Hand-over note after Tuesday's visit

The customer is a specialist maker of packing lines who sells through regional dealers. They want their own four-axis palletizing robot, delivered with a suction gripper and a 3D camera, to move cartons between conveyor and pallet. They expect to sell 300 a year.

What they need:
- **Load and reach:** 180 kg at the flange, gripper included, at 3,200 mm. Dealers also fit their own grippers, so the flange must be ISO 9409-1-80-6-M8.
- **Speed:** swing 105°/s, lower and upper arm 95°/s each, tool 300°/s.
- **Cartons:** 800 x 600 mm, up to 30 kg. Those of 15 kg must ride at full swing speed and full reach. All must stay level within 1°.
- **Pallets:** 1,200 x 800 mm, centred 1.9 m from the robot's centre, with loads up to 1.8 m above the floor. They may stand on any side, so there can be no dead sector.
- **Floor and handling:** the foot and its sockets fit on 1.2 x 1.2 m. The robot weighs less than 1,500 kg, the limit of the dealers' forklifts.
- **Safety:** ISO 10218-1 applies. If the controls fail at full speed and load, swing and arm must run into mechanical stops at every end of their travel.
- **Service:** a dealer's fitter changes any motor on site with hand tools.
- **Supply:** the customer's cabinet stays as it is. It has four servo outputs, 24 V for brakes and signals, an RS-485 line and powered Ethernet. The hall gives 6 bar of air.
- **Surroundings:** packing halls at 5 to 40 °C, with cardboard dust, two shifts a day.

The works cost must stay under €32,000 without the cabinet, or the dealers have no margin. Processes and suppliers are ours to choose.

## Design

## What 180 kg at 3.2 m asks

The reach divides into 350 mm from column to shoulder, 1,250 to the elbow, 1,400 to the wrist and 200 to the flange. If the wrist always stays level, the payload of 1,766 N acts on the arm as if it hung at the wrist pivot:

- shoulder: 1,766 N x 2.65 m = 4,680 N m
- elbow: 1,766 N x 1.40 m = 2,470 N m
- wrist: 1,766 N x 0.20 m = 353 N m, about 400 with the wrist's own weight

With the links, the shoulder sees an estimated 8,600 N m.

## Four choices that set the layout

| Question | Chosen | Rejected, and why |
|---|---|---|
| Keeping the carton level | Two parallelograms in series, joined by a rocker at the elbow | A fifth drive: the cabinet has only four servo outputs |
| Relieving the shoulder | Oil cylinder on two gas accumulators | No relief: 8,600 N m against a reducer of 4,400. A coil spring of equal force and rate, wound to 240 mm and stressed to 800 MPa, needs 13 turns of 32 mm wire: 420 mm closed, plus 197 of stroke, against this cylinder's 570 |
| Ending the swing | Stop that trails 17° each way | A fixed stop leaves a dead sector |
| Forearm | Cast aluminium box | Carbon shell: lighter, but 300 hand lay-ups a year with bonded inserts work against the cost limit |

## Level until the rod runs out of lever

The rocker's front arm is 300 mm long and stands 40.8° above level. With the forearm 34° up, the front rod's lever is only 300 x sin 6.8° = 36 mm, and the rod carries 400 / 0.036 = 11 kN. I end the rise there. A small buffer in the wrist then meets a nose under the forearm, so that the wrist cannot snap over centre.

The front rod is a 48 x 36 carbon tube with cast eyes. A jig bonds it 0.5 mm short, to offset part of what the linkage gives under load.

## Oil that carries the arm

The piston's ring area is π/4 x (80² - 40²) = 3,770 mm². At 95 bar, with the lower arm level, it pulls 36 kN at a lever of 165 mm and gives about 5,900 N m. The drive keeps an estimated 3,700 N m at the worst angle.

A relief valve opens at 150 bar, and the parts are sized for 165. The barrel's weakest wall is 4.6 mm, under its O-ring groove, where the bore begins to open: 16.5 x 40.6 / 4.6 = 146 MPa, where S355 yields at 355.

## Four drives, three motors alike

| Axis | Ratio | Motor at full speed | Needed | Rated / peak, N m |
|---|---|---|---|---|
| Swing | 196 | 3,430 rpm | acceleration only | 3,500 / 8,000 |
| Shoulder | 236 | 3,740 rpm | 3,700 N m | 4,400 / 12,000 |
| Elbow | 220 | 3,480 rpm | 2,840 N m, plus forearm | 3,700 / 7,800 |
| Tool | 81 | 4,050 rpm | acceleration only | 245 / 610 |

All motors may turn at 4,500 rpm. One 4.9 kW type serves three axes, which helps cost and dealers' stock. The elbow's remaining 860 N m would carry the 125 kg forearm with its centre 0.7 m out; motor and stop ring sit at the elbow, so the centre lies nearer.

The reducers are bought cycloidal units with their own main bearings. The tool's takes 1,300 N m of tilt, or the full payload at rest 0.7 m off centre.

## Stopping a runaway arm

Polyurethane buffers end the swing, both ends of the shoulder's travel, the elbow's fold and the forearm's rise. The swing brings an estimated 4,900 J to a buffer rated at 5,200 J.

The rise buffer sits between forearm and rocker. Since the rocker stays level, it works wherever the lower arm stands. It presses with an estimated 47 kN, and the buffer at the fold with 118, so the stop ring and the rocker's trunnion are iron and dowelled to the forearm.

## What the main pieces are made of

At 300 a year, sand patterns suit the large hollow links. They ask for 1.5° of draft, a few millimetres of stock at machined faces, and openings that hold the cores.

| Pieces | Material | Process |
|---|---|---|
| Base, column, trailing stop, stop ring, rocker trunnion, crank eye | ductile iron | sand cast, milled |
| Lower arm, forearm, wrist, rocker, rear rod, rod eyes | aluminium A356 | sand cast, milled |
| Pivot pins, trunnion pins, piston rod, tool flange, centre gear | 42CrMo4 | turned; gear hobbed |
| Pinion | 16MnCr5 | turned, hobbed, hardened |
| Piston, sleeves, shims, cable tube | C45 | turned |
| Cylinder head, yoke | C45 | milled from bar |
| Barrel | S355 tube | turned, honed |
| Shroud, covers, panel, pressure plates | steel or aluminium sheet | laser cut; shroud rolled |
| Gripper spine, rails, manifolds | 6063 and 6061 aluminium | sawn, drilled; spine welded |
| Cable guides | acetal | turned |

Most of the iron sits in base and column, where mass does little harm. The cast links beyond the shoulder are aluminium to hold the forklift's limit. The six pivots of rods, crank and wrist share one taper roller bearing, 32008, and are sealed against dust.

## Sixteen cups over one carton

The cups span 750 x 484 mm, inside the 800 x 600 carton. At 0.6 bar of vacuum they hold 16 x 1,134 mm² x 0.06 N/mm² = 1,090 N, or 545 N with a margin of two.

At full swing and reach the sideways acceleration is 1.83² x 3.2 = 10.7 m/s². With friction of 0.5, the cups carry 545 / (9.81 + 21.5) = 17 kg. A 30 kg carton allows 4.2 m/s², so the controller must slow its swing.

Two ejectors serve eight cups each. Flow valves shut uncovered cups. The camera hangs on the spine.

## Cables through a turning column

The harness rises through a steel tube in the swing axis. About 0.8 m stands free along the axis, so 185° of turn twists it 231° per metre; the cable allows 360°. It follows the lower arm, loops behind the elbow, runs inside the forearm and crosses the wrist in a loop. A rotary union passes air, 24 V and Ethernet to the gripper.

In the base, a closed metal box screens the resolver board from the motor cables.

## Building it, and getting a motor out

1. Lay the trailing stop on its rail. Set the column with reducer 1 on the base and screw it from below. Fit motor 1.
2. Add the lower arm with reducers 2 and 3, then motor 2.
3. Add the forearm with its stop ring, then motor 3.
4. Pin on the wrist and lay the harness.
5. Fit trunnion, rocker and rods, then the counterbalance. Fill it with the arm upright.
6. Hang the gripper and zero the axes.

Motor 3 lies behind the trunnion, so changing it means taking off rocker and trunnion. Motors 2 and 3 take their brakes with them, and the rocker holds the wrist, so a loosened link could crush the fitter. Before release the robot needs bolt-on struts that first lock lower arm, forearm and wrist against their weight and the counterbalance's pull. Still to be worked out are the poses in which they hold the arm, the forces they take and where they bolt to the castings. Forearm, stop ring and trunnion are reamed together and are replaced as a set.

## Check against the brief

| Target | Verdict |
|---|---|
| 180 kg at 3,200 mm | Reach met; shoulder margin to be tested |
| ISO 9409-1-80-6-M8 | Met at the tool flange; a gripper hung under the rotary union needs a Ø60 bore and longer screws |
| Speeds | Met without load, with motors at 4,050 rpm or less; to be tested under load, where the shoulder briefly asks 3,700 N m x 1.66 rad/s = 6.1 kW of a 4.9 kW motor, whose heating over a full work cycle must be calculated first |
| 30 kg cartons; 15 kg at full swing | To be tested; calculated 30 kg at 4.2 m/s², and 17 kg |
| Level within 1° | To be tested; estimated 0.65° near the top, 0.25° below 19° of rise |
| 1.8 m loads | Met with 34° of rise: the cups reach 2.05 m over the pallet's far corner, 0.25 m above the load; to be checked again at the lower limit that the rise buffer needs |
| No dead sector | Met, ±185° |
| 1.2 x 1.2 m of floor | Met, 1,034 x 1,000 mm with sockets |
| Under 1,500 kg | Met: specified at 1,220 kg; the links add up to about 1,300 |
| Stops at every end | Missed at two. 105° below level only the controller guards the forearm, and the front rod passes the trunnion by 3 mm. The rise buffer is sized for 95°/s, but shoulder and elbow running away together could raise the forearm at up to 190. For release, a second buffer between rocker and trunnion must end the forearm's fall before the rod touches, both buffers and the parts that take their force must be sized for 190°/s, and the controller's limits must draw in to leave room for their strokes |
| ISO 10218-1 | Open until the missing stops and struts are designed; the risk assessment must then be done, and stopping times and the stop circuit tested |
| Motor change by hand tools | Missed for motors 2 and 3 until the struts are worked out, and motor 3 is slow; to be tested for motors 1 and 4 |
| Existing cabinet and air | Met in outputs, lines and air pressure; to be tested whether the servo outputs give the three main motors 40 A at peak |
| 5 to 40 °C, dust, two shifts | To be tested; at 5 °C the gas pulls about 5% less than at 20, so the shoulder's load must be recalculated for the cold, and the life of reducers and pivot bearings for two shifts |
| €32,000 | Not costed, so castings and bought units must be priced before release; served by the cast forearm and the common motor |

The limited rise also means that stacks near 3 m need a pedestal. Smaller cartons cover fewer cups and must be lighter. Buffer forces assume linear springs and need a test; so does the energy of swing and forward shoulder, estimated within 6% of what their buffers are rated for. The model doesn't yet have the changes needed for release: it still lacks the struts, the second forearm buffer, the buffers and parts sized for 190°/s and the tighter controller limits.

design.py (build123d, millimetres) builds the pieces and their assembly, and ends with product, the parts list, where each made piece names the folder of its shop programs. Its other words: bodies: what moves as one, the first standing still; joins: how the copies of a body hold; joints: a tree, each at 0 in the pose drawn; stops: copies that meet at the end of a range; loops: pins that close a linkage; couples: gears, screws, belts and cables; followers: pushed along until they touch; order: each copy with the way it comes from, and how far; show: about six seconds of the product at work; stands: false if it is held, hung or bolted down; mounted: what a wall, door or bench holds; pushed: stays until it is moved on; yearly: how many are made in a year; spec: the ratings, loads, sizes and flows of such a product; drives: what moves each axis; tools: tool points with their payload; unit: two parts of one bought reducer or screw; harnesses: wires and cables with their ends, holds and runs, cut to length; tolerances: datums, sizes and fits that matter, by piece. Part 1 of 5:

FILE: design.py
"""Four-axis palletizing robot, 180 kg at 3,200 mm, with a suction gripper and a 3D camera."""

from collections import namedtuple
from functools import cache
from math import acos, asin, atan2, cos, degrees, hypot, pi, radians, sin, tan

from build123d import *


# ---------------------------------------------------------------- axes and links
# A link is drawn with X along it, Y across it and Z along its hinges, toward the far side (+y).
SHOULDER_OUT, SHOULDER_UP = 350, 750
LOWER_ARM, FOREARM, WRIST_OUT = 1250, 1400, 200
LEAN, RAISE, TOOL_TURN = 16.5, 34, -6
TURN_RANGE, SHOULDER_RANGE, ELBOW_RANGE, FLANGE_RANGE = 185, (-40, 90), (-19, 161), 350  # axis 2 from upright, axis 3 from stretched
TAIL = (-516, 146)  # side of the rear parallelogram: forward, up
HORN = (227, 196)  # side of the front parallelogram
CRANK = (-30, 168)  # counterbalance pin on the lower arm
TRUNNION = (365, 592)  # counterbalance pivot on the column: x, z
REAR_ROD_Z, FRONT_ROD_Z, BALANCER_Z = 184, 130, -172  # middle planes, from that of the forearm
PAYLOAD = 180  # kg
RATIO_1, RATIO_2, RATIO_3, RATIO_4 = 42, 236, 220, 81  # of the reducers

DRAFT, STOCK = 1.5, 4  # of the sand castings
EYE_D, EYE_W, FORK_GAP = 100, 62, 66  # every passive pivot
PIN_D, SEAT_D, SLEEVE_D = 40, 68, 50  # taper roller bearing 32008 and its seal track

# ISO 4762 and ISO 273: pitch, head, key, clearance hole
METRIC = {3: (0.5, 5.5, 2.5, 3.4), 4: (0.7, 7, 3, 4.5), 5: (0.8, 8.5, 4, 5.5), 6: (1, 10, 5, 6.6), 8: (1.25, 13, 6, 9),
          10: (1.5, 16, 8, 11), 12: (1.75, 18, 10, 13.5), 16: (2, 24, 14, 17.5), 24: (3, 36, 19, 26)}
G18, G18_PITCH = 9.73, 0.907  # ISO 228 G1/8

UP = (Align.CENTER, Align.CENTER, Align.MIN)
CUT = Mode.SUBTRACT


# ---------------------------------------------------------------- sketch and feature helpers
def polar(r, angle, centre=(0, 0)):
    return (centre[0] + r * cos(radians(angle)), centre[1] + r * sin(radians(angle)))


def bolt_circle(d, count, first=0, centre=(0, 0)):
    return [polar(d / 2, first + 360 * k / count, centre) for k in range(count)]


def grid(x, y):
    return [(a * x / 2, b * y / 2) for a, b in ((1, 1), (-1, 1), (-1, -1), (1, -1))]


def top(z, at=(0, 0)):
    """A face at height z that looks up."""
    return Plane((*at, z), (1, 0, 0), (0, 0, 1))


def under(z, at=(0, 0)):
    """A face at height z that looks down."""
    return Plane((*at, z), (1, 0, 0), (0, 0, -1))


def outline(*corners):
    """A polygon; a corner (x, y, r) is rounded with radius r."""
    points, spans = [Vector(*c[:2]) for c in corners], []
    for k, corner in enumerate(corners):
        p = points[k]
        if len(corner) < 3:
            spans.append([p])
            continue
        a, b = (points[k - 1] - p).normalized(), (points[(k + 1) % len(points)] - p).normalized()
        half, r = acos(a.dot(b)) / 2, corner[2]
        spans.append([p + a * (r / tan(half)), p + (a + b).normalized() * (r / sin(half) - r), p + b * (r / tan(half))])
    return joined(spans)


def belt(*circles, grow=0):
    """The outline that runs anticlockwise round circles (x, y, r), grown by grow; a negative r is a hollow."""
    discs = [(Vector(x, y), r + grow) for x, y, r in circles]
    leave = [atan2((b - a).Y, (b - a).X) - acos((r - s) / (b - a).length) for (a, r), (b, s) in zip(discs, discs[1:] + discs[:1])]
    spans = []
    for k, (centre, r) in enumerate(discs):
        sweep = (leave[k] - leave[k - 1]) % (2 * pi) - (2 * pi if r < 0 else 0)
        spans.append([centre + Vector(cos(t), sin(t)) * r for t in (leave[k - 1] + sweep * f for f in (0, 0.5, 1))])
    return joined(spans)


def joined(spans):
    """The face inside corner points and three-point arcs, joined by straight lines."""
    edges = []
    for span, following in zip(spans, spans[1:] + spans[:1]):
        if len(span) == 3:
            edges.append(Edge.make_three_point_arc(*span))
        if (following[0] - span[-1]).length > 1e-6:
            edges.append(Edge.make_line(span[-1], following[0]))
    return Face(Wire(edges))


def turned(*profile, at=Plane.XY, arc=360):
    """A profile of corners (r, z) or (r, z, radius), revolved about the plane's normal."""
    return Solid.revolve(at.location * Plane.XZ.location * outline(*profile), arc, Axis(at.origin, at.z_dir))


def disc(d, z0, z1, at=Plane.XY):
    return Solid.make_cylinder(d / 2, z1 - z0, at.offset(z0))


def ring(d, bore, z0, z1, at=Plane.XY):
    return turned((bore / 2, z0), (d / 2, z0), (d / 2, z1), (bore / 2, z1), at=at)


def block(x0, x1, y0, y1, z0, z1):
    return Solid.make_box(x1 - x0, y1 - y0, z1 - z0, Plane((x0, y0, z0), (1, 0, 0), (0, 0, 1)))


def prism(face, z0, z1, at=Plane.XY):
    return Solid.extrude(at.offset(z0) * face, at.z_dir * (z1 - z0))


def hexagon(flats, z0, z1, at=Plane.XY):
    return prism(outline(*bolt_circle(flats / cos(radians(30)), 6)), z0, z1, at)


def lean(height):
    """What a drafted wall loses over its height."""
    return abs(height) * tan(radians(DRAFT))


def boss(d, root, tip, at=Plane.XY):
    """A drafted round boss, d across at its tip."""
    return turned((0, root), (d / 2 + lean(tip - root), root), (d / 2, tip), (0, tip), at=at)


def cast_hole(d, parting, low, high, at=Plane.XY):
    """A hole that widens both ways from the parting."""
    return turned((0, low), (d / 2 + lean(parting - low), low), (d / 2, parting), (d / 2 + lean(high - parting), high), (0, high), at=at)


def slab(circles, root, tip, edge=0, at=Plane.XY, grow=0):
    """A drafted plate round circles, largest at root, with the edge of its tip rounded."""
    ends = [at.offset(z) * belt(*circles, grow=g).outer_wire() for z, g in ((root, grow), (tip, grow - lean(tip - root)))]
    plate = Solid.make_loft(ends, ruled=True)
    rim = plate.faces().sort_by(Axis(at.origin, at.z_dir * (tip - root)))[-1].edges()
    return plate.fillet(edge, rim) if edge else plate


def lofted(faces):
    return Solid.make_loft([face.outer_wire() for face in faces])


# Machined features. "at" lies in the finished face, and its normal points out of the metal.
Facing = namedtuple("Facing", "at d high island", defaults=(12, 0))  # a round face, cleared so high; an island stays
Bore = namedtuple("Bore", "at d depth lead", defaults=(1,))  # H7, with a lead-in chamfer
Groove = namedtuple("Groove", "at d start width")  # in a bore, so far below the face
Slot = namedtuple("Slot", "at length width depth corner", defaults=(10,))  # a pocket with round corners
ArcSlot = namedtuple("ArcSlot", "at r half width depth")  # round the origin, half degrees each side of x
Tapped = namedtuple("Tapped", "at points d depth pitch", defaults=(None,))
Drilled = namedtuple("Drilled", "at points d depth")
Reamed = namedtuple("Reamed", "at points d depth room", defaults=(2,))  # H7; the drill goes deeper by the room
REAM_STOCK, TAP_ROOM = 0.3, 2.5  # on the diameter; pitches under the tap
# Cut edges that a hand meets are broken at 45 degrees.
CAST_BREAK, BAR_BREAK = 1, 0.5  # toward a cast skin, which strays; on bar and section
Rim = namedtuple("Rim", "at d start sweep size", defaults=(0, -360, CAST_BREAK))  # clockwise round a boss, anticlockwise in a hole
Arris = namedtuple("Arris", "at corners size", defaults=(BAR_BREAK,))  # straight edges, clockwise round a face
Lip = namedtuple("Lip", "at length width corner size", defaults=(BAR_BREAK,))  # round an opening with round corners


def pitch_of(hole):
    return hole.pitch or METRIC[hole.d][0]


def drill_for(hole):
    """Diameter and full depth of the drill."""
    if isinstance(hole, Tapped):
        return round(hole.d - pitch_of(hole) + 0.01, 1), hole.depth + TAP_ROOM * pitch_of(hole)
    if isinstance(hole, Reamed):
        return hole.d - REAM_STOCK, hole.depth + hole.room
    return hole.d, hole.depth


def mouths(holes):
    return [holes.at.shift_origin(holes.at.from_local_coords(p)) for p in holes.points]


def all_round(length, width):
    """The corners of a face, clockwise and back to the first."""
    return grid(length, width)[:1] + grid(length, width)[::-1]


def broken_edge(at, outward, size):
    """The section that a chamfer takes off an edge, with some to spare for a cast skin."""
    return [(at - outward * (size + 2), 2), (at + outward * 0.7, 2), (at + outward * 0.7, -size - 0.7)]


def removed_by(cut):
    """The solids that a feature takes away."""
    if isinstance(cut, Rim):
        first = Plane(cut.at.location * Rot(0, 0, cut.start + min(cut.sweep, 0)))
        return [turned(*broken_edge(cut.d / 2, 1 if cut.sweep < 0 else -1, cut.size), at=first, arc=abs(cut.sweep))]
    if isinstance(cut, Arris):
        ends = [cut.at.from_local_coords(p) for p in cut.corners]
        return [prism(outline(*broken_edge(0, 1, cut.size)), -1, (b - a).length + 1, Plane(a, cut.at.z_dir.cross(b - a), b - a)) for a, b in zip(ends, ends[1:])]
    if isinstance(cut, Lip):
        return [lofted([cut.at.offset(grow - cut.size) * outline(*[(*p, cut.corner + grow) for p in grid(cut.length + 2 * grow, cut.width + 2 * grow)]) for grow in (-0.7, cut.size + 0.5)])]
    if isinstance(cut, Facing):
        return [ring(cut.d, cut.island, 0, cut.high, cut.at)]
    if isinstance(cut, Groove):
        return [disc(cut.d, -cut.start - cut.width, -cut.start, cut.at)]
    if isinstance(cut, Slot):
        return [prism(outline(*[(*p, cut.corner) for p in grid(cut.length, cut.width)]), -cut.depth, 0, cut.at)]
    if isinstance(cut, ArcSlot):
        spans = []
        for way in (1, -1):
            edge, end = way * cut.width / 2, way * cut.half
            spans += [[Vector(polar(cut.r + edge, angle)) for angle in (-end, 0, end)], [Vector(polar(edge, end + turn, polar(cut.r, end))) for turn in (0, 90, 180)]]
        return [prism(joined(spans), -cut.depth, 0, cut.at)]
    r = cut.d / 2
    if isinstance(cut, Bore):
        mouth = [(r, -cut.lead), (r + cut.lead, 0)] if cut.lead else [(r, 0)]
        return [turned((0, -cut.depth), (r, -cut.depth), *mouth, (0, 0), at=cut.at)]
    d, deep = drill_for(cut)
    step = [(d / 2, -cut.depth), (r, -cut.depth)] if d < cut.d else []
    point = 140 if isinstance(cut, Reamed) else 118
    return [turned((0, -deep - d / 2 / tan(radians(point / 2))), (d / 2, -deep), *step, (r, 0), (0, 0), at=at) for at in mouths(cut)]


def machine(cuts):
    """Takes the features off the part that is being built."""
    for cut in cuts.values():
        if not isinstance(cut, Tapped):
            add(removed_by(cut), mode=CUT, clean=False)
    threads = [solid for cut in cuts.values() if isinstance(cut, Tapped) for solid in removed_by(cut)]
    if threads:
        add(threads, mode=CUT, clean=False)


# ---------------------------------------------------------------- faces of the bought drives
# A motor's z runs from its flange (0) back through its body; the shaft points to -z, the sockets to +x.
Motor = namedtuple("Motor", "flange corner thick pilot circle screw body length cap cap_l shaft shaft_l key end_screw socket reach sockets")
MAIN_MOTOR = Motor(192, 248, 15, 180, 215, 12, 180, 195, 96, 50, 32, 58, 10, 12, 23, 116, ((-22, 122), (22, 122)))  # IEC 60072 FF215
WRIST_MOTOR = Motor(126, 152, 10, 110, 130, 8, 116, 132, 80, 24, 19, 30, 6, 6, 17, 70, ((0, 30), (0, 62)))  # IEC 60072 FF130
MOTOR_ROOM = 256  # the circle that a main motor passes through
# A reducer's z runs from its carrier's face (0) through the case's flange to its spur gears.
Reducer = namedtuple("Reducer", "carrier plate flange pilot circle screws screw flange_from flange_to length bore race centre cranks crank pinion gear")
REDUCER_1 = Reducer(380, 32, 500, 420, 462, 16, 12, 70, 115, 143, 394, 20, 130, 252, 44, 144, 14)
REDUCER_2 = Reducer(290, 28, 370, 315, 342, 16, 12, 50, 90, 137, 289, 18, 52, 144, 36, 34, 12)
REDUCER_3 = Reducer(256, 28, 305, 255, 280, 16, 12, 59, 94, 130, 229, 18, 52, 120, 30, 30, 10)
REDUCER_4 = Reducer(96, 12, 143, 110, 128, 8, 6, 14, 90, 72, 112, 14, 18, 52, 12, 15, 6)
CARRIER_SCREWS = [polar(114, side + step) for side in range(0, 360, 90) for step in (-15, 0, 15)]  # axes 2 and 3
CARRIER_SCREWS_1 = bolt_circle(320, 12, 15)
CARRIER_SCREWS_4, CARRIER_DOWEL_4 = [polar(36, a) for a in (60, 120, 240, 300)], polar(36, 180)
GEAR_MODULE, PINION_TEETH, WHEEL_TEETH, BACKLASH = 2.5, 24, 112, 0.15
MOTOR1_AT = (0, GEAR_MODULE * (PINION_TEETH + WHEEL_TEETH) / 2)
SLIP, SEAT_PRESS = 0.04, 0.03  # what a pilot or pin is under its bore, and a P7 seat under its bearing
CIRCLIP_D, CIRCLIP_BORE, CIRCLIP_T, CIRCLIP_GROOVE, BEARING_W, SEAL_W = 71, 62, 2.5, 2.65, 19, 7  # groove to DIN 472 68 x 2.5
CONE_SHOULDER, CUP_SHOULDER, CAGE_ROOM, SHIM_COLLAR = 46, 61, 4, 1  # abutments da, Da and Ca of the 32008 X; the collar between two cages
CUP_GAP = 2 * CAGE_ROOM + SHIM_COLLAR
O_RING_SEAT = {1.5: (1.15, 2.1), 2: (1.55, 2.7), 3: (2.35, 4)}  # cord: depth and width, for a squeeze of 22%
CARRIER_RING_1, CARRIER_RING = 150, 190  # O-rings under the carriers, inside their screws


def case_screws(unit):
    return bolt_circle(unit.circle, unit.screws, 180 / unit.screws if unit is REDUCER_4 else 0)


def motor_screws(motor, turn=0):
    return bolt_circle(motor.circle, 4, 45 + turn)


def eye_cuts(name, face, width=EYE_W, high=18):
    """A pivot's eye: one bore straight through, and a circlip between the two bearings."""
    return {f"{name} face": Facing(face, EYE_D + 12, high), f"{name} bearing bore": Bore(face, SEAT_D - SEAT_PRESS, width + 1),
            f"{name} circlip groove": Groove(face, CIRCLIP_D, (EYE_W - CIRCLIP_GROOVE) / 2, CIRCLIP_GROOVE)}


def o_ring_recess(face, bore, cord, pilot=False):
    """Round a pilot the ring needs room to spread; without one it leans on the outer wall."""
    deep, wide = O_RING_SEAT[cord]
    return Bore(face, bore + 2 * (wide if pilot else cord), deep, 0)


def sealed_pilot(name, face, d, depth, cord):
    """A pilot bore with an O-ring in its mouth, under the unit's flange."""
    recess = o_ring_recess(face, d, cord, pilot=True)
    return {f"{name} O-ring": recess, name: Bore(face.offset(-recess.depth), d, depth - recess.depth, 0.3)}


def motor_pilot(name, face, wall):
    """Roughed from the motor's side, and finished from the other with the reducer's seat, so that the input gear runs true."""
    recess, back = o_ring_recess(face, MAIN_MOTOR.pilot, 2, pilot=True), wall - O_RING_SEAT[3][0]
    return {f"{name} O-ring": recess, f"{name} roughing": Bore(face.offset(-recess.depth), MAIN_MOTOR.pilot - 1, 6, 0.8),
            name: Bore(Plane(face.offset(-back).origin, face.x_dir, -face.z_dir), MAIN_MOTOR.pilot, back, 0.3)}


def cartridge_seat(name, face, wall):
    return {f"{name} thread": Tapped(face, [(0, 0)], 8, 12), f"{name} pin": Drilled(face, [(0, 0)], 6.5, wall + 3)}


def zero_notch(face):
    """The cone that the pin of a zeroing cartridge drops into."""
    return Drilled(face, [(0, 0)], 6, 0.5)


def radial(r, angle, z):
    """A spot on a round face, looking outward."""
    return Plane((*polar(r, angle), z), (0, 0, 1), (*polar(1, angle), 0))


def tangent(r, angle, z, way):
    """A spot on a radial face, looking anticlockwise (way 1) or clockwise (-1)."""
    return Plane((*polar(r, angle), z), (0, 0, 1), (*polar(way, angle + 90), 0))


# Polyurethane buffers, first touched OVERRUN degrees past the range. Each takes its axis at full speed and load, with the motor's rotor and what weight adds on the stroke
# The solid round ones are rated at half their height. Axis 1 brings 4,900 J, axis 2 3,400 J forward and 1,850 J backward, axis 3 1,250 J folding and 950 J rising.
Buffer = namedtuple("Buffer", "d high stud stud_l joules kind", defaults=("solid",))
BUFFER_1, ROCKER_BUFFER, REST_BUFFER = Buffer(100, 170, 12, 24, 5200, "cellular"), Buffer(60, 70, 12, 24, 1100), Buffer(50, 15, 8, 12, 130)
LONG_BUFFER, SHORT_BUFFER, OVERRUN = Buffer(90, 100, 12, 24, 3500), Buffer(90, 60, 12, 24, 2100), 1
# The square buffer of axis 3 is bonded between a steel angle and a striking plate. It is touched sooner, and stops the forearm in 5 degrees, short of the drum.
BLOCK_W, BLOCK_L, BLOCK_JOULES, BLOCK_STROKE, BLOCK_OVERRUN = 70, 62, 1600, 24, 0.25
BLOCK_ANGLE_T, BLOCK_LEG, BLOCK_PLATE_T, BLOCK_SCREWS = 3, 30, 5, [(18, -14), (18, 14)]
# Stop ring and rocker trunnion are screwed to their forearm while the dowel holes are drilled and reamed through both; the three stay together as a set.
DOWEL_D, DOWEL_L, DOWEL_PRESS = 12, 24, 0.015  # ISO 8734 m6, for the rings that carry stops


def buffer_stud(face, buffer):
    return Tapped(face, [(0, 0)], buffer.stud, buffer.stud_l + 3)


def oil_port(name, face, deep):
    return {f"{name} mouth": Drilled(face.offset(24), [(0, 0)], 16, 24.5), f"{name} thread": Tapped(face, [(0, 0)], 12, 14, 1.5), f"{name} passage": Drilled(face, [(0, 0)], 8, deep)}


# ---------------------------------------------------------------- base
FOOT_D, FOOT_T, BASE_TOP, BASE_WALL = 1000, 30, 332, 12
FOOT_BORE, ANCHOR_FACE_D, SEAT_RIM_D = 812, 54, 416
BASE_SEAT, BASE_DECK = 201, 175  # upper and lower face of the web under reducer 1
PANEL_X, PANEL_Z, PANEL_W, PANEL_H, PANEL_T = 506, 108, 300, 184, 6  # connector housing at the rear
PANEL = Plane((PANEL_X, 0, PANEL_Z), (0, 1, 0), (1, 0, 0))
PANEL_FACE = [(side * (PANEL_W / 2 + 8 - lean(PANEL_Z + y + STOCK)), y) for side in (-1, 1) for y in (PANEL_H / 2 + 2, -PANEL_Z)[::side]]
PANEL_WAY = Lip(PANEL, PANEL_W - 36, PANEL_H - 36, 20, CAST_BREAK)
PANEL_SCREWS = grid(PANEL_W - 20, PANEL_H - 20) + [(0, PANEL_H / 2 - 9), (0, 9 - PANEL_H / 2)]
ANCHOR_HOLES = [polar(462, side + step) for side in range(45, 360, 90) for step in (-15, 15)]  # for M24 floor anchors
LOCATING_PINS = bolt_circle(930, 2, 90)
BASE_CLIP, BASE_EARTH = under(112, (176, -160)), under(BASE_DECK, (182, 0))
OIL_DRAIN, OIL_OUTLET, OUTLET_WALL = under(BASE_DECK, (0, 63)), radial(406, 90, 104), 28  # a hose leads the oil of axis 1 to a plug in the far side
ELBOW_MOUTH = Plane((0, -22, 17), (1, 0, 0), (0, -1, 0))  # of the drain's elbow
ZERO_1 = polar(380, 70)  # axis 1 is zeroed facing forward
TUBE_D, TUBE_BORE, TUBE_COLLAR, TUBE_COLLAR_T = 100, 90, 102, 20  # cable tube through axis 1
# The trailing stop of axis 1 slides on a curved rail in a track behind the reducer. A dog under the column takes it along, until a buffer meets the end of the track
TRACK_Z, TRACK_IN, TRACK_OUT, TRACK_TOP = BASE_SEAT - 6, 268, 369, 306
KERB_R, KERB_W, KERB_H, KERB_PLAY = 258, 16, 12, 0.4  # the rail is so much under the stop's groove
DOG_HALF, CATCH_HALF, BUFFER1_AT, BUFFER1_R = 7, 4, 27, 307  # half the angles of the dog and of the stop's catch; the middle of a buffer
TRAIL = TURN_RANGE + OVERRUN - 180 + DOG_HALF + CATCH_HALF
BUFFER1_SEATS = [tangent(BUFFER1_R, way * BUFFER1_AT, TRACK_Z + 56, way).offset(-BUFFER_1.high / 2) for way in (1, -1)]


def track_sector(*profile, grow=0):
    """A profile revolved from one end of the trailing stop's track to the other."""
    half = TRAIL + BUFFER1_AT + 19 + grow
    return turned(*profile) & prism(outline((0, 0), polar(1200, -half), polar(1200, half)), 0, 400)


def track_ends():
    """The two walls that the buffers meet."""
    face = BUFFER_1.high / 2 + 0.1
    corners = [(246, face + 6, 6), (371, face + 6, 6), (358, face + 42, 6), (246, face + 26, 6)]
    wall = slab(corners, BASE_DECK + 2, TRACK_TOP, 3, Plane.XY.rotated((0, 0, TRAIL + BUFFER1_AT)))
    return [wall, wall.mirror(Plane.XZ)]


@cache
def base_skin():
    with BuildPart() as skin:
        add(turned((0, -STOCK), (FOOT_D / 2, -STOCK), (FOOT_D / 2 - 2, FOOT_T + 2, 6), (414, FOOT_T + 3, 44), (387, BASE_TOP, 3),
                   (373, BASE_TOP, 3), (372, TRACK_TOP, 10), (262, TRACK_Z, 20), (212, TRACK_Z, 6), (SEAT_RIM_D / 2, BASE_SEAT + 8 + STOCK), (185, BASE_SEAT + 8 + STOCK),
                   (183, BASE_SEAT + STOCK, 3), (0, BASE_SEAT + STOCK)))
        for grow, narrower in ((0, 1.5), (-16, 0)):  # only the buffers reach its ends
            add(track_sector((240, TRACK_Z), (TRACK_OUT - narrower, TRACK_Z, 3), (372 - narrower, BASE_TOP), (240, BASE_TOP), grow=grow), mode=CUT)
        add(track_ends())
        add(slab([(*polar(KERB_R, -32), 12), (10, 0, KERB_R + 3), (*polar(KERB_R, 32), 12), (10, 0, 21 - KERB_R)], TRACK_Z, TRACK_Z + KERB_H, 3))  # rail
        half, end = PANEL_W / 2 - 6, PANEL_X + 20
        add(slab([(345, -half, 14), (end, -half, 14), (end, half, 14), (345, half, 14)], -STOCK, PANEL_Z + PANEL_H / 2 + 2, 4))
        split(bisect_by=PANEL.offset(STOCK), keep=Keep.BOTTOM)
    return skin.part


@cache
def base_room():
    with BuildPart() as room:
        add(turned((0, -STOCK), (FOOT_BORE / 2, -STOCK), (390 - BASE_WALL, TRACK_TOP - BASE_WALL - 2, 6), (258 + BASE_WALL, BASE_DECK + 2, 30),
                   (200, BASE_DECK + 2, 6), (194, BASE_DECK - STOCK), (0, BASE_DECK - STOCK)))
        for angle in range(90, 271, 45):  # ribs
            add(prism(outline((250, 190), (420, 190), (420, BASE_TOP), (250, BASE_TOP)), -5, 5, Plane.XZ.rotated((0, 0, angle))), mode=CUT)
        add(track_sector((240, BASE_DECK + 2), (420, BASE_DECK + 2), (420, BASE_TOP), (240, BASE_TOP), grow=3), mode=CUT)
        add(disc(36, -OUTLET_WALL, 0, OIL_OUTLET), mode=CUT)
        add(prism(outline(*[(*p, PANEL_WAY.corner) for p in grid(PANEL_WAY.length, PANEL_WAY.width)]), -160, 16, PANEL))
        add(boss(TUBE_BORE - 10, BASE_DECK - 10, BASE_SEAT + STOCK))
        add(boss(40, -75, STOCK, BASE_CLIP), mode=CUT)
    return room.part


@cache
def base_casting():
    with BuildPart() as casting:
        add(base_skin())
        add(base_room(), mode=CUT)
    return casting.part


BASE_CUTS = {
    "foot": Facing(under(0), 1120),
    "underside of the web": Facing(under(BASE_DECK), 404),
    "clip boss": Facing(BASE_CLIP, 50),
    "rim of the reducer seat": Facing(top(BASE_SEAT + 8), 426),
    "cable way": Bore(top(BASE_SEAT + 8), TUBE_BORE, 40, 0),
    "reducer seat": Bore(top(BASE_SEAT + 8), REDUCER_1.carrier, 8),
    "carrier O-ring": o_ring_recess(top(BASE_SEAT), CARRIER_RING_1, 3),
    "cable tube seat": Bore(top(BASE_SEAT - O_RING_SEAT[3][0]), TUBE_COLLAR, TUBE_COLLAR_T - O_RING_SEAT[3][0]),
    **{f"{side} flank of the rail": ArcSlot(top(TRACK_Z + KERB_H + 1), KERB_R + way * (KERB_W - KERB_PLAY / 2), 35, KERB_W, KERB_H + 1.5) for side, way in (("inner", -1), ("outer", 1))},
    **{f"anchor spot face {k + 1}": Facing(top(FOOT_T, p), ANCHOR_FACE_D, 30) for k, p in enumerate(ANCHOR_HOLES)},
    "panel face": Slot(PANEL.offset(8), PANEL_W + 32, 2 * PANEL_Z + 16, 8),
    "outer edge of the foot": Rim(under(0), FOOT_D, -19, -322),
    "inner edge of the foot": Rim(under(0), FOOT_BORE - 1, 0, 360),
    **{f"edge of spot face {k + 1}": Rim(top(FOOT_T + 2, p), ANCHOR_FACE_D, degrees(atan2(p[1], p[0])) - 105, 210) for k, p in enumerate(ANCHOR_HOLES)},
    "edges of the panel face": Arris(PANEL, PANEL_FACE + PANEL_FACE[:1], CAST_BREAK),
    "edge of the panel opening": PANEL_WAY,
    "edge of the rim": Rim(top(BASE_SEAT + 8), SEAT_RIM_D + 2),
    **{f"weep hole {k + 1}": Drilled(radial(402, angle, TRACK_Z + 4.5), [(0, 0)], 10, 42) for k, angle in enumerate((45, -45))},
    "carrier screws": Drilled(top(BASE_SEAT), CARRIER_SCREWS_1, 17.5, 28),
    "anchor holes": Drilled(top(FOOT_T), ANCHOR_HOLES, 25, 32),
    "locating pins": Reamed(under(0), LOCATING_PINS, 20, 36),
    "panel screws": Tapped(PANEL, PANEL_SCREWS, 6, 12),
    "clip screw": Tapped(BASE_CLIP, [(0, 0)], 6, 12),
    "earth screw": Tapped(BASE_EARTH, [(0, 0)], 6, 13),
    "oil drain": Tapped(OIL_DRAIN, [(0, 0)], 12, 27, 1.5),
    "oil outlet": Tapped(OIL_OUTLET.offset(4), [(0, 0)], 12, OUTLET_WALL + 7, 1.5),
    "zero notch": zero_notch(top(BASE_TOP, ZERO_1)),
}


def make_base():
    with BuildPart() as base:
        add(base_casting())
        machine(BASE_CUTS)
    return base.part


# ---------------------------------------------------------------- trailing stop
TRAILER_SHOULDER, TRAILER_TOP = 312, 340  # the dog lies over its shoulder and keeps it from tipping


def trailing_stop_core():
    return slab([(TRACK_IN + 29, -20, 11), (TRACK_OUT - 33, -40, 11), (TRACK_OUT - 33, 40, 11), (TRACK_IN + 29, 20, 11)], TRACK_Z - 3, TRAILER_SHOULDER - 24, 6)


@cache
def trailing_stop_casting():
    inner, outer = TRACK_IN + 3, TRACK_OUT - 3
    corners = [seat.offset(lean(seat.origin.Z - TRACK_Z + 3) - 6).origin + Vector(polar(r - BUFFER1_R, way * BUFFER1_AT)) for seat, way in zip(BUFFER1_SEATS, (1, -1)) for r in (inner - 7, outer - 19)]
    a, b, c, d = [(p.X, p.Y, 6) for p in corners]
    catch = [(*polar(r, way * (CATCH_HALF - degrees(5 / r))), 5) for r, way in ((inner + 12, -1), (outer - 12, -1), (outer - 12, 1), (inner + 12, 1))]
    with BuildPart() as casting:
        add(slab([c, d, (70, 0, outer - 70), b, a, (70, 0, 70 - inner)], TRACK_Z - 3, TRAILER_SHOULDER, 2))
        add(slab([(KERB_R - 22, -32, 6), (inner + 12, -38, 6), (inner + 12, 38, 6), (KERB_R - 22, 32, 6)], TRACK_Z - 3, TRACK_Z + KERB_H + 20, 3))  # foot
        add(slab(catch, TRAILER_SHOULDER, TRAILER_TOP, 2))
        add(trailing_stop_core(), mode=CUT)
    return casting.part


TRAILING_STOP_CUTS = {"sole": Facing(under(TRACK_Z, (BUFFER1_R, 0)), 200), "groove": ArcSlot(under(TRACK_Z), KERB_R, 12, KERB_W, KERB_H + 2),
                      **{f"buffer stud {k + 1}": buffer_stud(Plane(seat.location * Rot(0, DRAFT, 0)), BUFFER_1) for k, seat in enumerate(BUFFER1_SEATS)}}


def make_trailing_stop():
    with BuildPart() as stop:
        add(trailing_stop_casting())
        machine(TRAILING_STOP_CUTS)
    return stop.part


# ---------------------------------------------------------------- column
TABLE_D, TABLE_UNDER, TABLE_LIP, TABLE_TOP = 940, 374, 397, 422
HUB_UNDER, GEAR_ROOF, MOTOR1_Z = BASE_SEAT + REDUCER_1.flange_to, 396, 432
DRUM_D, DRUM_NEAR, DRUM_FAR = 490, -15, 152
WEB_NEAR, WEB_FAR = 35, 70  # the drum's web, between reducer 2 and its motor
BRACKET_NEAR, BRACKET_FAR = (-400, -334), (-10, 56)  # the counterbalance lies between them
SIDE = Plane((0, 0, 0), (-1, 0, 0), (0, 1, 0))  # forward, up, far
SHOULDER = SIDE.shift_origin((-SHOULDER_OUT, 0, SHOULDER_UP))
ANCHOR = SIDE.shift_origin(SHOULDER.from_local_coords(TAIL))
PIVOT = SIDE.shift_origin((TRUNNION[0], 0, TRUNNION[1]))
# Axis 2 stops: a horn behind the drum carries two buffers. Two lugs of the lower arm, half a turn apart, reach over the drum's rim and meet them
BUFFER2_R, BUFFER2_Z, LUG2_FROM, LUG2_TOP = 292, -8, 251, 27
BUFFER2_SEATS = [tangent(BUFFER2_R, 90 - SHOULDER_RANGE[0] + OVERRUN, BUFFER2_Z, -1).offset(-SHORT_BUFFER.high),
                 tangent(BUFFER2_R, 270 - SHOULDER_RANGE[1] - OVERRUN, BUFFER2_Z, 1).offset(-LONG_BUFFER.high)]
HORN_WEB = (44, WEB_FAR - 12)  # between the buffers and the way of motor 1, a web spreads the horn's root over the drum
COLUMN_CLIP = Plane((-30, 34, 905), (0, 1, 0), (1, 0, 0))  # holds the harness over axis 1
RIB_UNDER, RIB_OUT, SADDLE_TOP = TRAILER_TOP + 4, 392, 440
TABLE_POCKETS = [(7, 40), (40, 70), (70, 100), (100, 130), (130, 152), (153, 173), (187, 210), (210, 232), (232, 254), (254, 284), (286, 312), (313, 334), (335, 360)]  # between these angles
LIFTING_R, LIFTING_AT, LIFTING_SEAT = 340, (20, 130, 254), TABLE_TOP - 6  # for three eye bolts DIN 580 M20, each with room to turn its ring of 72
LIFTING_HOLES = [polar(LIFTING_R, angle) for angle in LIFTING_AT]
TRUNNION_D, TRUNNION_TOP, BRACKET_BACK = 50, 662, 420
TABLE_PLUGS = [(-20, -150), (-150, -70)]  # filler and vent of gear chamber 1
ZERO_2_R, ZERO_2_AT = 201, 140  # axis 2 is zeroed upright
COLUMN_ZEROS = [top(TABLE_TOP - 14, ZERO_1), Plane(SHOULDER.location * Pos(*polar(ZERO_2_R, ZERO_2_AT), WEB_FAR - 4))]


def near(plane, y):
    """The face at y that looks to the near side."""
    return Plane(plane.offset(y).origin, plane.x_dir, -plane.z_dir)


def upright(face, y0, y1, edge, at=SIDE):
    """A plate in the arm's plane, with rounded edges."""
    plate = prism(face, y0, y1, at)
    sides = plate.faces().sort_by(Axis.Y)
    return plate.fillet(edge, sides[0].edges() + sides[-1].edges())


def table_pocket(start, finish):
    """A pocket between two ribs under the table."""
    corners = [polar(r, angle + way * degrees(asin(23 / r))) for r, angle, way in (
        (274, start, 1), (RIB_OUT - 34, start, 1), (RIB_OUT - 34, (start + finish) / 2, 0), (RIB_OUT - 34, finish, -1), (274, finish, -1))]
    return slab([(*p, 16) for p in corners], RIB_UNDER - 1, TABLE_LIP - 0.5, 8)


@cache
def column_table():
    """Deep under the pedestal and the brackets, which stand outside the reducer's ring of screws, and ribbed between them."""
    r, roof = TABLE_D / 2, GEAR_ROOF - STOCK
    with BuildPart() as table:
        add(turned((0, roof), (70, roof), (74, GEAR_ROOF + 0.5, 4), (203, GEAR_ROOF + 0.5, 5), (206, HUB_UNDER - STOCK), (250, HUB_UNDER - STOCK),
                  (251, RIB_UNDER, 6), (RIB_OUT, RIB_UNDER, 6), (RIB_OUT + 4, TABLE_UNDER + 12, 12), (444, TABLE_UNDER, 10), (r - 1, TABLE_UNDER, 4), (r, TABLE_LIP), (r - 4, TABLE_LIP + 6),
                  (440, TABLE_LIP + 6, 4), (434, TABLE_LIP + 3, 4), (414, TABLE_LIP + 3, 8), (372, TABLE_TOP - 6, 12), (284, TABLE_TOP - 6, 3), (280, TABLE_TOP, 3), (0, TABLE_TOP)))
        add(slab([(150, -345, 20), (215, -385, 14), (285, -335, 14), (300, -225, 16)], TABLE_LIP, RIB_UNDER + 14, 8))  # under the near bracket
        add([table_pocket(start, finish) for start, finish in TABLE_POCKETS], mode=CUT)
        add([boss(44, TABLE_LIP, RIB_UNDER + 4, top(0, p)) for p in LIFTING_HOLES[1:]])
        add(slab([(*LIFTING_HOLES[0], 23), (*polar(RIB_OUT - 22, LIFTING_AT[0]), 20)], TABLE_LIP, RIB_UNDER + 16))  # in a pocket, against its wall
        add(slab([(*polar(r, 180 + way * (DOG_HALF - degrees(5 / r))), 5) for r, way in ((240, -1), (TRACK_OUT - 12, -1), (TRACK_OUT - 12, 1), (240, 1))], RIB_UNDER, HUB_UNDER))  # dog
        add([slab(ends, HUB_UNDER - 1, TABLE_LIP - 4, 8) for ends in ([(-280, 0, 20), (-320, 0, 23)], [(204, -362, 16), (226, -348, 17)])], mode=CUT)
        for x, y, corner in ((140, 140, 24), (186, 28, 6), (28, 186, 6)):  # the pad of motor 1, with four lobes that back its O-ring
            add(slab([(*p, corner) for p in grid(x, y)], TABLE_LIP + 6, MOTOR1_Z + STOCK, at=top(0, MOTOR1_AT)))
        add(slab([(20, -240, 24), (96, -330, -56), (172, -378, 12), (246, -344, 12), (290, -250, 20), (290, 36, 20), (130, 36, 20)], TABLE_LIP + 2, SADDLE_TOP, 10))  # saddle between the brackets
    return table.part


@cache
def column_casting():
    r, (ax, az) = DRUM_D / 2, (SHOULDER_OUT + TAIL[0], SHOULDER_UP + TAIL[1])
    with BuildPart() as casting:
        # shoulder drum on its pedestal
        add(turned((0, DRUM_NEAR), (r, DRUM_NEAR, 6), (r, DRUM_FAR, 20), (0, DRUM_FAR), at=SHOULDER))
        add(upright(outline((160, 399, 12), (400, 399, 40), (545, 660, 12), (160, 660, 12)), LUG2_TOP + 6, DRUM_FAR - 4, 10))
        add([prism(outline(*[(*p, 14) for p in corners]), WEB_FAR + 2, DRUM_FAR, SIDE) for corners in (
            ((190, 432), (268, 432), (268, 508), (190, 548)), ((300, 432), (358, 432), (398, 498), (300, 498)))], mode=CUT)
        horn = [tuple(seat.from_local_coords((0, way * r)))[:2] for seat, way, span in zip(BUFFER2_SEATS, (-1, 1), ((-72, 46), (46, -92))) for r in span]
        add(prism(outline(*[(*p, 3) for p in horn]), BUFFER2_Z - LONG_BUFFER.d / 2, HORN_WEB[1], SHOULDER))
        add(prism(outline(polar(r - 10, 122), (*horn[1], 10), (*horn[2], 10), polar(r - 10, 186), polar(r - 5, 154)), *HORN_WEB, SHOULDER))
        add(disc(DRUM_D - 20, -60, DRUM_NEAR, SHOULDER), mode=CUT)
        add(prism(outline(*[(x + 4, y, 4) for x, y in grid(36, 26)]), -50, 0, COLUMN_CLIP))
        add(turned((0, DRUM_NEAR - 1), (218, DRUM_NEAR - 1), (218, WEB_NEAR, 12), (166, WEB_NEAR, 5), (164, WEB_NEAR - 8 - STOCK), (140, WEB_NEAR - 8 - STOCK),
                   (139, WEB_NEAR - STOCK), (85, WEB_NEAR - STOCK), (85, WEB_FAR + STOCK), (134, WEB_FAR + STOCK), (140, WEB_FAR - 4, 5),
                   (218, WEB_FAR - 4, 8), (222, DRUM_FAR + 1), (0, DRUM_FAR + 1), at=SHOULDER), mode=CUT)
        add(turned((192, DRUM_NEAR + 2, 4), (230, DRUM_NEAR + 2), (230, WEB_NEAR + 10), (188, WEB_NEAR + 10), at=Plane(SHOULDER.location * Rot(0, 0, 144)), arc=30))  # backs the horn
        add(column_table())
        # brackets of the counterbalance
        add(upright(outline((-115, 398, 8), (-322, TRUNNION_TOP, 12), (-392, TRUNNION_TOP, 12), (-446, 412, 8), (-330, 398, 8)), *BRACKET_NEAR, 5))
        add(upright(outline((-150, 399, 8), (-212, 762, 12), (-258, 762, 12), (-BRACKET_BACK, 630, 20), (-BRACKET_BACK, 399, 8)), *BRACKET_FAR, 5))
        # beside its pocket each keeps a solid leg, through which the trunnion's boss is fed as it freezes
        add(prism(outline((-230, 452, 6), (-294, 534, 14), (-392, 534, 10), (-408, 452, 8)), BRACKET_NEAR[0] + 22, BRACKET_NEAR[1], SIDE), mode=CUT)
        add(prism(outline((-178, 452, 10), (-228, 748, 10), (-284, 703, 14), (-284, 452, 10)), BRACKET_FAR[0] + 18, BRACKET_FAR[1], SIDE), mode=CUT)
        # post that anchors the rear rod
        add(upright(belt((ax, az, 42), (-350, 410, 11), (-140, 410, 11)), REAR_ROD_Z - 14, REAR_ROD_Z + 14, 6))
        add(prism(outline((-172, 470, 20), (-172, 790, 16), (-295, 470, 20)), REAR_ROD_Z - 20, REAR_ROD_Z + 20, SIDE), mode=CUT)
        add(disc(EYE_D, REAR_ROD_Z - EYE_W / 2, REAR_ROD_Z + EYE_W / 2 + 5 * STOCK, ANCHOR))  # cast long, to be clamped on
        add([disc(SEAT_D - 10, 140, 230, ANCHOR), disc(TRUNNION_D - 10, BRACKET_NEAR[0], BRACKET_FAR[1], PIVOT)], mode=CUT)
    return casting.part


COLUMN_CUTS = {
    "hub face": Facing(under(HUB_UNDER), 510),
    "seal boss": Facing(under(GEAR_ROOF), 156),
    **sealed_pilot("gear chamber", under(HUB_UNDER), REDUCER_1.pilot, GEAR_ROOF - HUB_UNDER - 3, 3),
    "cable way": Bore(under(GEAR_ROOF), TUBE_D + 4, 30, 0),
    "seal seat": Bore(under(GEAR_ROOF), 120, 12),
    "relief for the counterbalance": Facing(top(386, polar(560, -21.5)), 254, 24),
    "way for the pinion": Bore(top(MOTOR1_Z + STOCK, MOTOR1_AT), 72, 42, 0),
    "zeroing cartridge 1 face": Facing(COLUMN_ZEROS[0], 24),
    **{f"motor 1 face {k + 1}": Slot(top(MOTOR1_Z + 8, MOTOR1_AT), *size, 8, 5.5) for k, size in enumerate(((189, 189), (199, 41), (41, 199)))},
    **sealed_pilot("motor 1 pilot", top(MOTOR1_Z, MOTOR1_AT), MAIN_MOTOR.pilot, 12, 2),
    "motor 2 face": Facing(SHOULDER.offset(WEB_FAR), 284),
    **eye_cuts("anchor", ANCHOR.offset(REAR_ROD_Z + EYE_W / 2), high=6 * STOCK),
    "far trunnion bore": Bore(PIVOT.offset(BRACKET_FAR[1]), TRUNNION_D, 68),
    "rim of the reducer 2 seat": Facing(near(SHOULDER, WEB_NEAR - 8), 340),
    "reducer 2 seat": Bore(near(SHOULDER, WEB_NEAR - 8), REDUCER_2.carrier, 8),
    "carrier O-ring": o_ring_recess(near(SHOULDER, WEB_NEAR), CARRIER_RING, 3),
    **motor_pilot("motor 2 pilot", SHOULDER.offset(WEB_FAR), WEB_FAR - WEB_NEAR),
    "near trunnion bore": Bore(near(PIVOT, BRACKET_NEAR[0]), TRUNNION_D, 68),
    "case screws": Tapped(under(HUB_UNDER), case_screws(REDUCER_1), 12, 28),
    "motor 1 screws": Tapped(top(MOTOR1_Z, MOTOR1_AT), motor_screws(MAIN_MOTOR), 12, 23),
    "carrier screws": Drilled(SHOULDER.offset(WEB_FAR), CARRIER_SCREWS, 17.5, 37),
    "motor 2 screws": Tapped(SHOULDER.offset(WEB_FAR), motor_screws(MAIN_MOTOR), 12, 23),
    "near trunnion set screw": Tapped(top(TRUNNION_TOP, (TRUNNION[0], sum(BRACKET_NEAR) / 2)), [(0, 0)], 12, 50),
    "far trunnion set screw": Tapped(Plane((BRACKET_BACK, sum(BRACKET_FAR) / 2, TRUNNION[1]), (0, 1, 0), (1, 0, 0)), [(0, 0)], 12, 35),
    "oil plugs": Tapped(top(TABLE_TOP), TABLE_PLUGS, 12, 29, 1.5),
    "lifting threads": Tapped(top(LIFTING_SEAT), LIFTING_HOLES, 20, 36, 2.5),
    "backward buffer stud": buffer_stud(Plane(SHOULDER.location * BUFFER2_SEATS[0].location), SHORT_BUFFER),
    "forward buffer stud": buffer_stud(Plane(SHOULDER.location * BUFFER2_SEATS[1].location), LONG_BUFFER),
    **cartridge_seat("zeroing cartridge 1", COLUMN_ZEROS[0], TABLE_TOP - 14 - RIB_UNDER),
    **cartridge_seat("zeroing cartridge 2", COLUMN_ZEROS[1], WEB_FAR - 4 - WEB_NEAR),
    "clip screw": Tapped(COLUMN_CLIP, [(0, 0)], 6, 12),
}


def make_column():
    with BuildPart() as column:
        add(column_casting())
        machine(COLUMN_CUTS)
    return column.part


# ---------------------------------------------------------------- lower arm
HUB_D, HUB_FAR, HUB_NEAR = 448, -20, -266
HUB_SEAT, HUB_FLOOR, HUB_MOUTH = WEB_NEAR - REDUCER_2.flange_to, -114, 384
DOME_D, DOME_FAR, DOME_NEAR, DOME_FLOOR = 326, -185, -340, -236
ELBOW_AT = (LOWER_ARM, 0)
STOP_AT, STOP_R, STOP_Z, STOP_W, STOP_OUT = 16, 236, -140, 96, 276  # axis 3 stop: angle above the forearm; the strikers' place; the block
STRIKER_D, STRIKER_H, STRIKER_STUD, STRIKER_STUD_L = 50, 25, 10, 18
# The buffer's seat on the lug, and the lug's top, to which its angle is screwed
FOLD_SEAT = Plane(Pos(*ELBOW_AT) * tangent(STOP_R, STOP_AT - ELBOW_RANGE[1] - BLOCK_OVERRUN, STOP_Z, 1).offset(-STOP_W / 2 - STRIKER_H - BLOCK_L).location)
BLOCK_TOP = Plane((BLOCK_W / 2 - BLOCK_ANGLE_T, 0, 0), (0, 0, -1), (1, 0, 0))
FOLD_TOP, LUG3_BACK = Plane(FOLD_SEAT.location * BLOCK_TOP.location), 70
# sections: x, half the width, inner face, outer face, half the width of the outer face
SHANK = [(40, 188, -44, -312, 84), (250, 196, -64, -338, 70), (450, 180, -102, -366, 60), (650, 162, -140, -385, 57),
         (850, 146, -174, -392, 59), (1050, 136, -196, -392, 62), (1246, 124, -204, -392, 62)]
SHANK_WALL = 16
HAND_HOLE_D, COVER_D, COVER_T = 80, 120, 2.5  # core prints and hand holes on the far side
COVER_SCREWS = bolt_circle(102, 4, 45)
HAND_HOLES = [top(-76, (412, 0)), top(-162, (880, 0))]
ARM_CLIPS = [Plane((510, 0, -84), (*polar(1, 222), 0), (0, 0, 1)), Plane((740, 0, -104), (*polar(1, -35), 0), (0, 0, 1))]
ARM_CLIP_D = 44
ARM_EARTH = Plane(ARM_CLIPS[1].location * Pos(14, 0))

LIFTING_EYE = under(DOME_NEAR, (LOWER_ARM + 82, 8))  # for an eye bolt DIN 580 M16; in from the dome's edge, so that all its collar bears
ARM_GATE = top(LUG2_TOP - 3, (280, -19))
CRANK_EAR_D, CRANK_BORE, CRANK_THREAD, CRANK_GAP = 116, 90, 20, FORK_GAP + 8
CRANK_FACE, CRANK_PAD = under(HUB_NEAR - 1, CRANK), under(BALANCER_Z + FORK_GAP / 2, CRANK)
CRANK_SLOT = [(*CRANK, 60), (120, 356, 34), (-330, 356, 34), (-262, 10, 36)]  # room for the counterbalance's eye and rod
OIL_PORTS_2 = [Plane((-187, 100, HUB_FLOOR + 7), (0, 1, 0), (-1, 0, 0)), Plane((-100, -187, HUB_FLOOR + 7), (1, 0, 0), (0, -1, 0))]
ACROSS = Plane((0, 0, 0), (1, 0, 0), (0, -1, 0))  # the parting: x along the arm, y along the hinges


def shank_section(x, half, inner, outer, flat, wall=0):
    """A full trapezoid, whose two faces fall away from the parting."""
    half, inner, outer, flat = half - wall, inner - wall, outer + wall, flat - wall / 2
    side = [(half + 4, inner - lean(half), 30 - wall), (half - 6, 0.62 * inner + 0.38 * outer, 150), (flat, outer + lean(flat), 10)]
    return Plane.YZ.offset(x) * outline((0, inner), *side, (0, outer), *[(-y, z, r) for y, z, r in side[::-1]])


def facet(x, z, slope, wall=0):
    """What lies beyond a flat through (x, z) that rises with x at slope degrees."""
    at = Plane((x, 0, z), (0, 1, 0), (cos(radians(slope)), 0, sin(radians(slope))))
    return prism(outline((0, wall), (300, wall + lean(300)), (300, -200), (-300, -200), (-300, wall + lean(300))), -260, 260, at)


def shank(wall=0):
    with BuildPart() as body:
        add(lofted([shank_section(*row, wall) for row in SHANK]))
        add([facet(1240, DOME_NEAR, 15, wall), facet(112, HUB_NEAR, -38, wall)], mode=CUT)
    return body.part


def pad(d, root, face):
    """A boss on the parting, with stock on its face that falls away from the middle."""
    return turned((0, root), (d / 2, root), (d / 2, STOCK - 1), (0, STOCK - 1 + 2 * lean(d)), at=face)


@cache
def lower_arm_skin():
    r, d = HUB_D / 2, DOME_D / 2
    with BuildPart() as hub:
        add(turned((0, HUB_FAR + STOCK + 2 * lean(r)), (r, HUB_FAR + STOCK), (r - 4, -120, 300), (184, HUB_NEAR - 4), (0, HUB_NEAR - 4)))
        add(facet(0, HUB_NEAR, 0), mode=CUT)
    with BuildPart() as dome:
        add(turned((0, DOME_FAR + STOCK + 2 * lean(d)), (d + 1, DOME_FAR + STOCK), (d - 9, -272, 230), (100, DOME_NEAR - 4), (0, DOME_NEAR - 4), at=top(0, ELBOW_AT)))
        add(facet(LOWER_ARM, DOME_NEAR, 0), mode=CUT)
    with BuildPart() as lug:  # carries the buffer that the folded forearm meets
        crown = FOLD_TOP.origin.Z + STOCK - 5
        add([slab([(953, -196, 5), (1001, -196, 5), (1001, crown, 5), (953, crown, 5)], 0, reach, 3, ACROSS) for reach in (60, -LUG3_BACK)])
        split(bisect_by=FOLD_SEAT, keep=Keep.BOTTOM)
        add(slab([(920, -191, 5), (1028, -201, 5), (1002, -170, 5), (942, -170, 5)], 0, -LUG3_BACK - 26, 2, ACROSS))  # its foot
    with BuildPart() as step:  # meets the backward buffer of axis 2
        add(slab([(LUG2_FROM + 6, -72, 6), (334, -88, 6), (310, LUG2_TOP - 26, 26), (LUG2_FROM + 6, LUG2_TOP - 6, 6)], 0, 172, at=ACROSS))
        add(prism(outline((-70, LUG2_TOP + 8), (-150, -24, 30), (-174, -110), (-200, -110), (-200, LUG2_TOP + 8)), 200, 400, Plane.YZ), mode=CUT)
    with BuildPart() as skin:
        add([shank(), hub.part, dome.part, lug.part, step.part])
        heel = [(-312, -48, 10), (-206, -112, 8), (-150, -112, 8), (-150, -32, 8), (-LUG2_FROM + 8, -16, -8), (-LUG2_FROM - 6, LUG2_TOP - 6, 6), (-314, LUG2_TOP - 8, 8)]
        pocket = slab([(-262, -56, 12), (-230, -74, 16)], 141, 66, 5, ACROSS)
        add((slab(heel, 0, 140, at=ACROSS) & disc(646, -130, 40)) - pocket)  # meets the forward buffer
        add(pad(CRANK_EAR_D, -170, CRANK_FACE))
        add([pad(COVER_D + 4, -45, face) for face in HAND_HOLES] + [pad(ARM_CLIP_D, -70, face) for face in ARM_CLIPS])
    return skin.part


@cache
def lower_arm_rooms():
    """The hollow of shank and hub, the two gear chambers, and the crank's slot."""
    with BuildPart() as hollow:
        add(shank(SHANK_WALL))
        add([turned((0, -150), (156, -150), (156, -222, 10), (139, -240, 10), (139, -286, 75), (98, DOME_NEAR + 5, 35), (0, DOME_NEAR + 5), at=top(0, ELBOW_AT)),
             disc(HUB_D - 10, HUB_SEAT - 18, 0), disc(376, HUB_FLOOR - 18, 0)], mode=CUT)
        add(turned((0, HUB_FLOOR - 16), (185, HUB_FLOOR - 16, 24), (185, HUB_SEAT - 16, 8), (207, HUB_SEAT - 16, 8), (203, -130, 200), (172, HUB_NEAR + 20, 10), (0, HUB_NEAR + 20)))
        add(prism(belt(*CRANK_SLOT, grow=14), BALANCER_Z - CRANK_GAP / 2 - 14, BALANCER_Z + 56), mode=CUT)
        add([disc(CRANK_EAR_D + 8, -300, BALANCER_Z, top(0, CRANK)), block(CRANK[0] - 19, CRANK[0] + 19, 150, 230, BALANCER_Z, 0)] + [disc(30, -70, 20, port) for port in OIL_PORTS_2], mode=CUT)
        add([block(x - 7, x + 7, -220, 220, z, 0) for x, z in ((LUG2_FROM + 10, -125), (330, -140), (954, -250), (1002, -262))], mode=CUT)  # ribs behind the stops
        add(prism(outline((-28, -100), (-28, 4, 10), (-78, 4, 14), (-132, -38, 14), (-140, -100)), LUG2_FROM + 19, 320, Plane.YZ))
        add([disc(HAND_HOLE_D, -70, 12, face) for face in HAND_HOLES])
    with BuildPart() as slot:
        add(prism(belt(*CRANK_SLOT), BALANCER_Z - CRANK_GAP / 2, BALANCER_Z + CRANK_GAP / 2))
        add(disc(CRANK_BORE - 12, -70, 12, CRANK_FACE))
        add(disc(SLEEVE_D + 4, -10, STOCK - 1, CRANK_PAD), mode=CUT)
    r2, r3 = REDUCER_2.pilot / 2 - STOCK, REDUCER_3.pilot / 2 - STOCK
    hub = turned((0, 0), (HUB_MOUTH / 2, 0), (HUB_MOUTH / 2, HUB_SEAT + STOCK, 4), (r2, HUB_SEAT + STOCK), (r2, HUB_FLOOR, 5), (0, HUB_FLOOR))
    dome = turned((0, DOME_FAR + 20), (r3, DOME_FAR + 20), (r3, -280, 60), (90, DOME_NEAR + 20, 20), (0, DOME_NEAR + 20), at=top(0, ELBOW_AT))
    return [hollow.part, hub, dome - slab([(0, 0, 20), (34, 0, 20)], 0, -50, 4, LIFTING_EYE), slot.part]


@cache
def lower_arm_casting():
    with BuildPart() as casting:
        add(lower_arm_skin())
        for room in lower_arm_rooms():
            add(room, mode=CUT)
    return casting.part


LOWER_ARM_CUTS = {
    "gate pad": Facing(ARM_GATE, 60),
    "hub rim": Facing(top(HUB_FAR), HUB_D + 4, 16),
    "reducer 2 face": Facing(top(HUB_SEAT), REDUCER_2.flange + 6),
    **sealed_pilot("reducer 2 pilot", top(HUB_SEAT), REDUCER_2.pilot, 46, 3),
    "reducer 3 face": Facing(top(DOME_FAR, ELBOW_AT), DOME_D + 8),
    **sealed_pilot("reducer 3 pilot", top(DOME_FAR, ELBOW_AT), REDUCER_3.pilot, 35, 3),
    **{f"cover face {k + 1}": Facing(face, COVER_D + 8) for k, face in enumerate(HAND_HOLES)},
    **{f"clip boss {k + 1}": Facing(face, 50) for k, face in enumerate(ARM_CLIPS)},
    "top of the lug": Slot(top(FOLD_TOP.origin.Z + 8, (977, 15)), 70, 130, 8),
    "crank ear face": Facing(CRANK_FACE, CRANK_EAR_D + 4),
    "crank ear bore": Bore(CRANK_FACE, CRANK_BORE, 62),
    "crank pad": Facing(CRANK_PAD, SLEEVE_D + 6, 6),
    "crank pin seat": Bore(CRANK_PAD, PIN_D, 18),
    "outer edge of the hub": Rim(top(HUB_FAR), HUB_D),
    "inner edge of the hub": Rim(top(HUB_FAR), HUB_MOUTH, 0, 360),
    "edge of the dome": Rim(top(DOME_FAR, ELBOW_AT), DOME_D + 1),
    **{f"edge of cover face {k + 1}": Rim(face, COVER_D + 4, 140 - 180 * k, -280) for k, face in enumerate(HAND_HOLES)},  # but for where a lug shields it
    **{f"edge of hand hole {k + 1}": Rim(face, HAND_HOLE_D, 0, 360) for k, face in enumerate(HAND_HOLES)},
    **{f"edge of clip boss {k + 1}": Rim(face, ARM_CLIP_D) for k, face in enumerate(ARM_CLIPS)},
    **oil_port("axis 2 filler", OIL_PORTS_2[0], 76),
    **oil_port("axis 2 drain", OIL_PORTS_2[1], 76),
    **oil_port("axis 3 filler", Plane((LOWER_ARM + 28, 150, DOME_FLOOR + 4), (1, 0, 0), (0, 1, 0)), 34),
    **oil_port("axis 3 drain", Plane((LOWER_ARM - 28, 150, DOME_FLOOR + 4), (1, 0, 0), (0, 1, 0)), 34),
    "case screws 2": Tapped(top(HUB_SEAT), case_screws(REDUCER_2), 12, 28),
    "case screws 3": Tapped(top(DOME_FAR, ELBOW_AT), case_screws(REDUCER_3), 12, 28),
    "crank pin thread": Tapped(CRANK_PAD.offset(-18), [(0, 0)], CRANK_THREAD, 34, 1.5),
    **{f"cover screws {k + 1}": Tapped(face, COVER_SCREWS, 5, 11) for k, face in enumerate(HAND_HOLES)},
    **{f"clip screw {k + 1}": Tapped(face, [(0, 0)], 6, 12) for k, face in enumerate(ARM_CLIPS)},
    "earth screw": Tapped(ARM_EARTH, [(0, 0)], 6, 13),
    "zero notch": zero_notch(top(HUB_FAR, polar(ZERO_2_R, ZERO_2_AT - 90))),
    "lifting thread": Tapped(LIFTING_EYE, [(0, 0)], 16, 31),
    "buffer screws": Tapped(FOLD_TOP, BLOCK_SCREWS, 8, 20),
}


def make_lower_arm():
    with BuildPart() as arm:
        add(lower_arm_casting())
        machine(LOWER_ARM_CUTS)
    return arm.part


# ---------------------------------------------------------------- forearm
HEAD_D, HEAD_HALF, TIP_HALF, FOREARM_WALL = 370, 97, 66, 8
WRIST_AT = (FOREARM, 0)
CARRIER3_Z, MOTOR3_Z, MOTOR3_TURN = DOME_FAR + REDUCER_3.flange_to, -68, 20
CARRIER_SCREWS_3 = [polar(hypot(*p), degrees(atan2(p[1], p[0])) + MOTOR3_TURN) for p in CARRIER_SCREWS]
STOP_SCREWS, BELL_SCREWS = [polar(143, side + step) for side in range(0, 360, 45) for step in (-12, 12)], [polar(139, 199 + 41 * k) for k in range(8)]  # the trunnion's lug stands in the gap
DOWEL_CIRCLE = 280
STOP_DOWELS, BELL_DOWELS = bolt_circle(DOWEL_CIRCLE, 8), [polar(138, 219.5 + 41 * k) for k in range(7)]
PLATE_3_T = 5  # steel plates spread the carrier screws' preload over the aluminium
FOREARM_HATCH = Plane((228, 70, 91), (*polar(1, -29), 0), (0, 0, 1))  # for the plugs of motor 3
FOREARM_CLIPS = [Plane((0, -HEAD_D / 2 - 6, 0), (0, 0, -1), (0, -1, 0)), Plane((1090, 24, 74), (*polar(1, 84), 0), (0, 0, 1))]
GATE_PAD = top(81, (640, 62))
CABLE_IN, CABLE_OUT = Plane((205, -165, 24), (1, 0, 0), (0, -1, 0)), Plane((880, 42, 84), (*polar(1, -6), 0), (0, 0, 1))
CABLE_SLOT = [(-85, 0, 15), (85, 0, 15)]
FLANK_Z, FLANK_TAPER = 92, 30  # the flat sides at the elbow, and what they close in by
# The slot opens the box where it is slimmest, so round it the wall is thickened inward
SLOT_WALL, SLOT_RIM, SLOT_RUN_OUT = 18, 24, 40
SLOT_FACE = Plane(Pos(0, 0, FLANK_Z) * Rot(0, degrees(atan2(FLANK_TAPER, FOREARM)), 0) * CABLE_OUT.offset(-CABLE_OUT.origin.Z).location)
# At the top of the rise the front rod's lever is only 36, so there a buffer in the wrist meets a nose under the forearm's tip. It takes 600 N m a degree,
# and the wrist is 6.8 degrees from going over centre: ten times the 404 N m of the full load. In an overrun it takes the wrist along, with 27 kN in the rod
REST_X, REST_DROP, NOSE_W = 100, 62, 54  # the buffer's seat, before and below the pivot
NOSE_X, NOSE = REST_X - REST_BUFFER.high, Plane(Pos(*WRIST_AT) * Rot(0, 0, -RAISE))
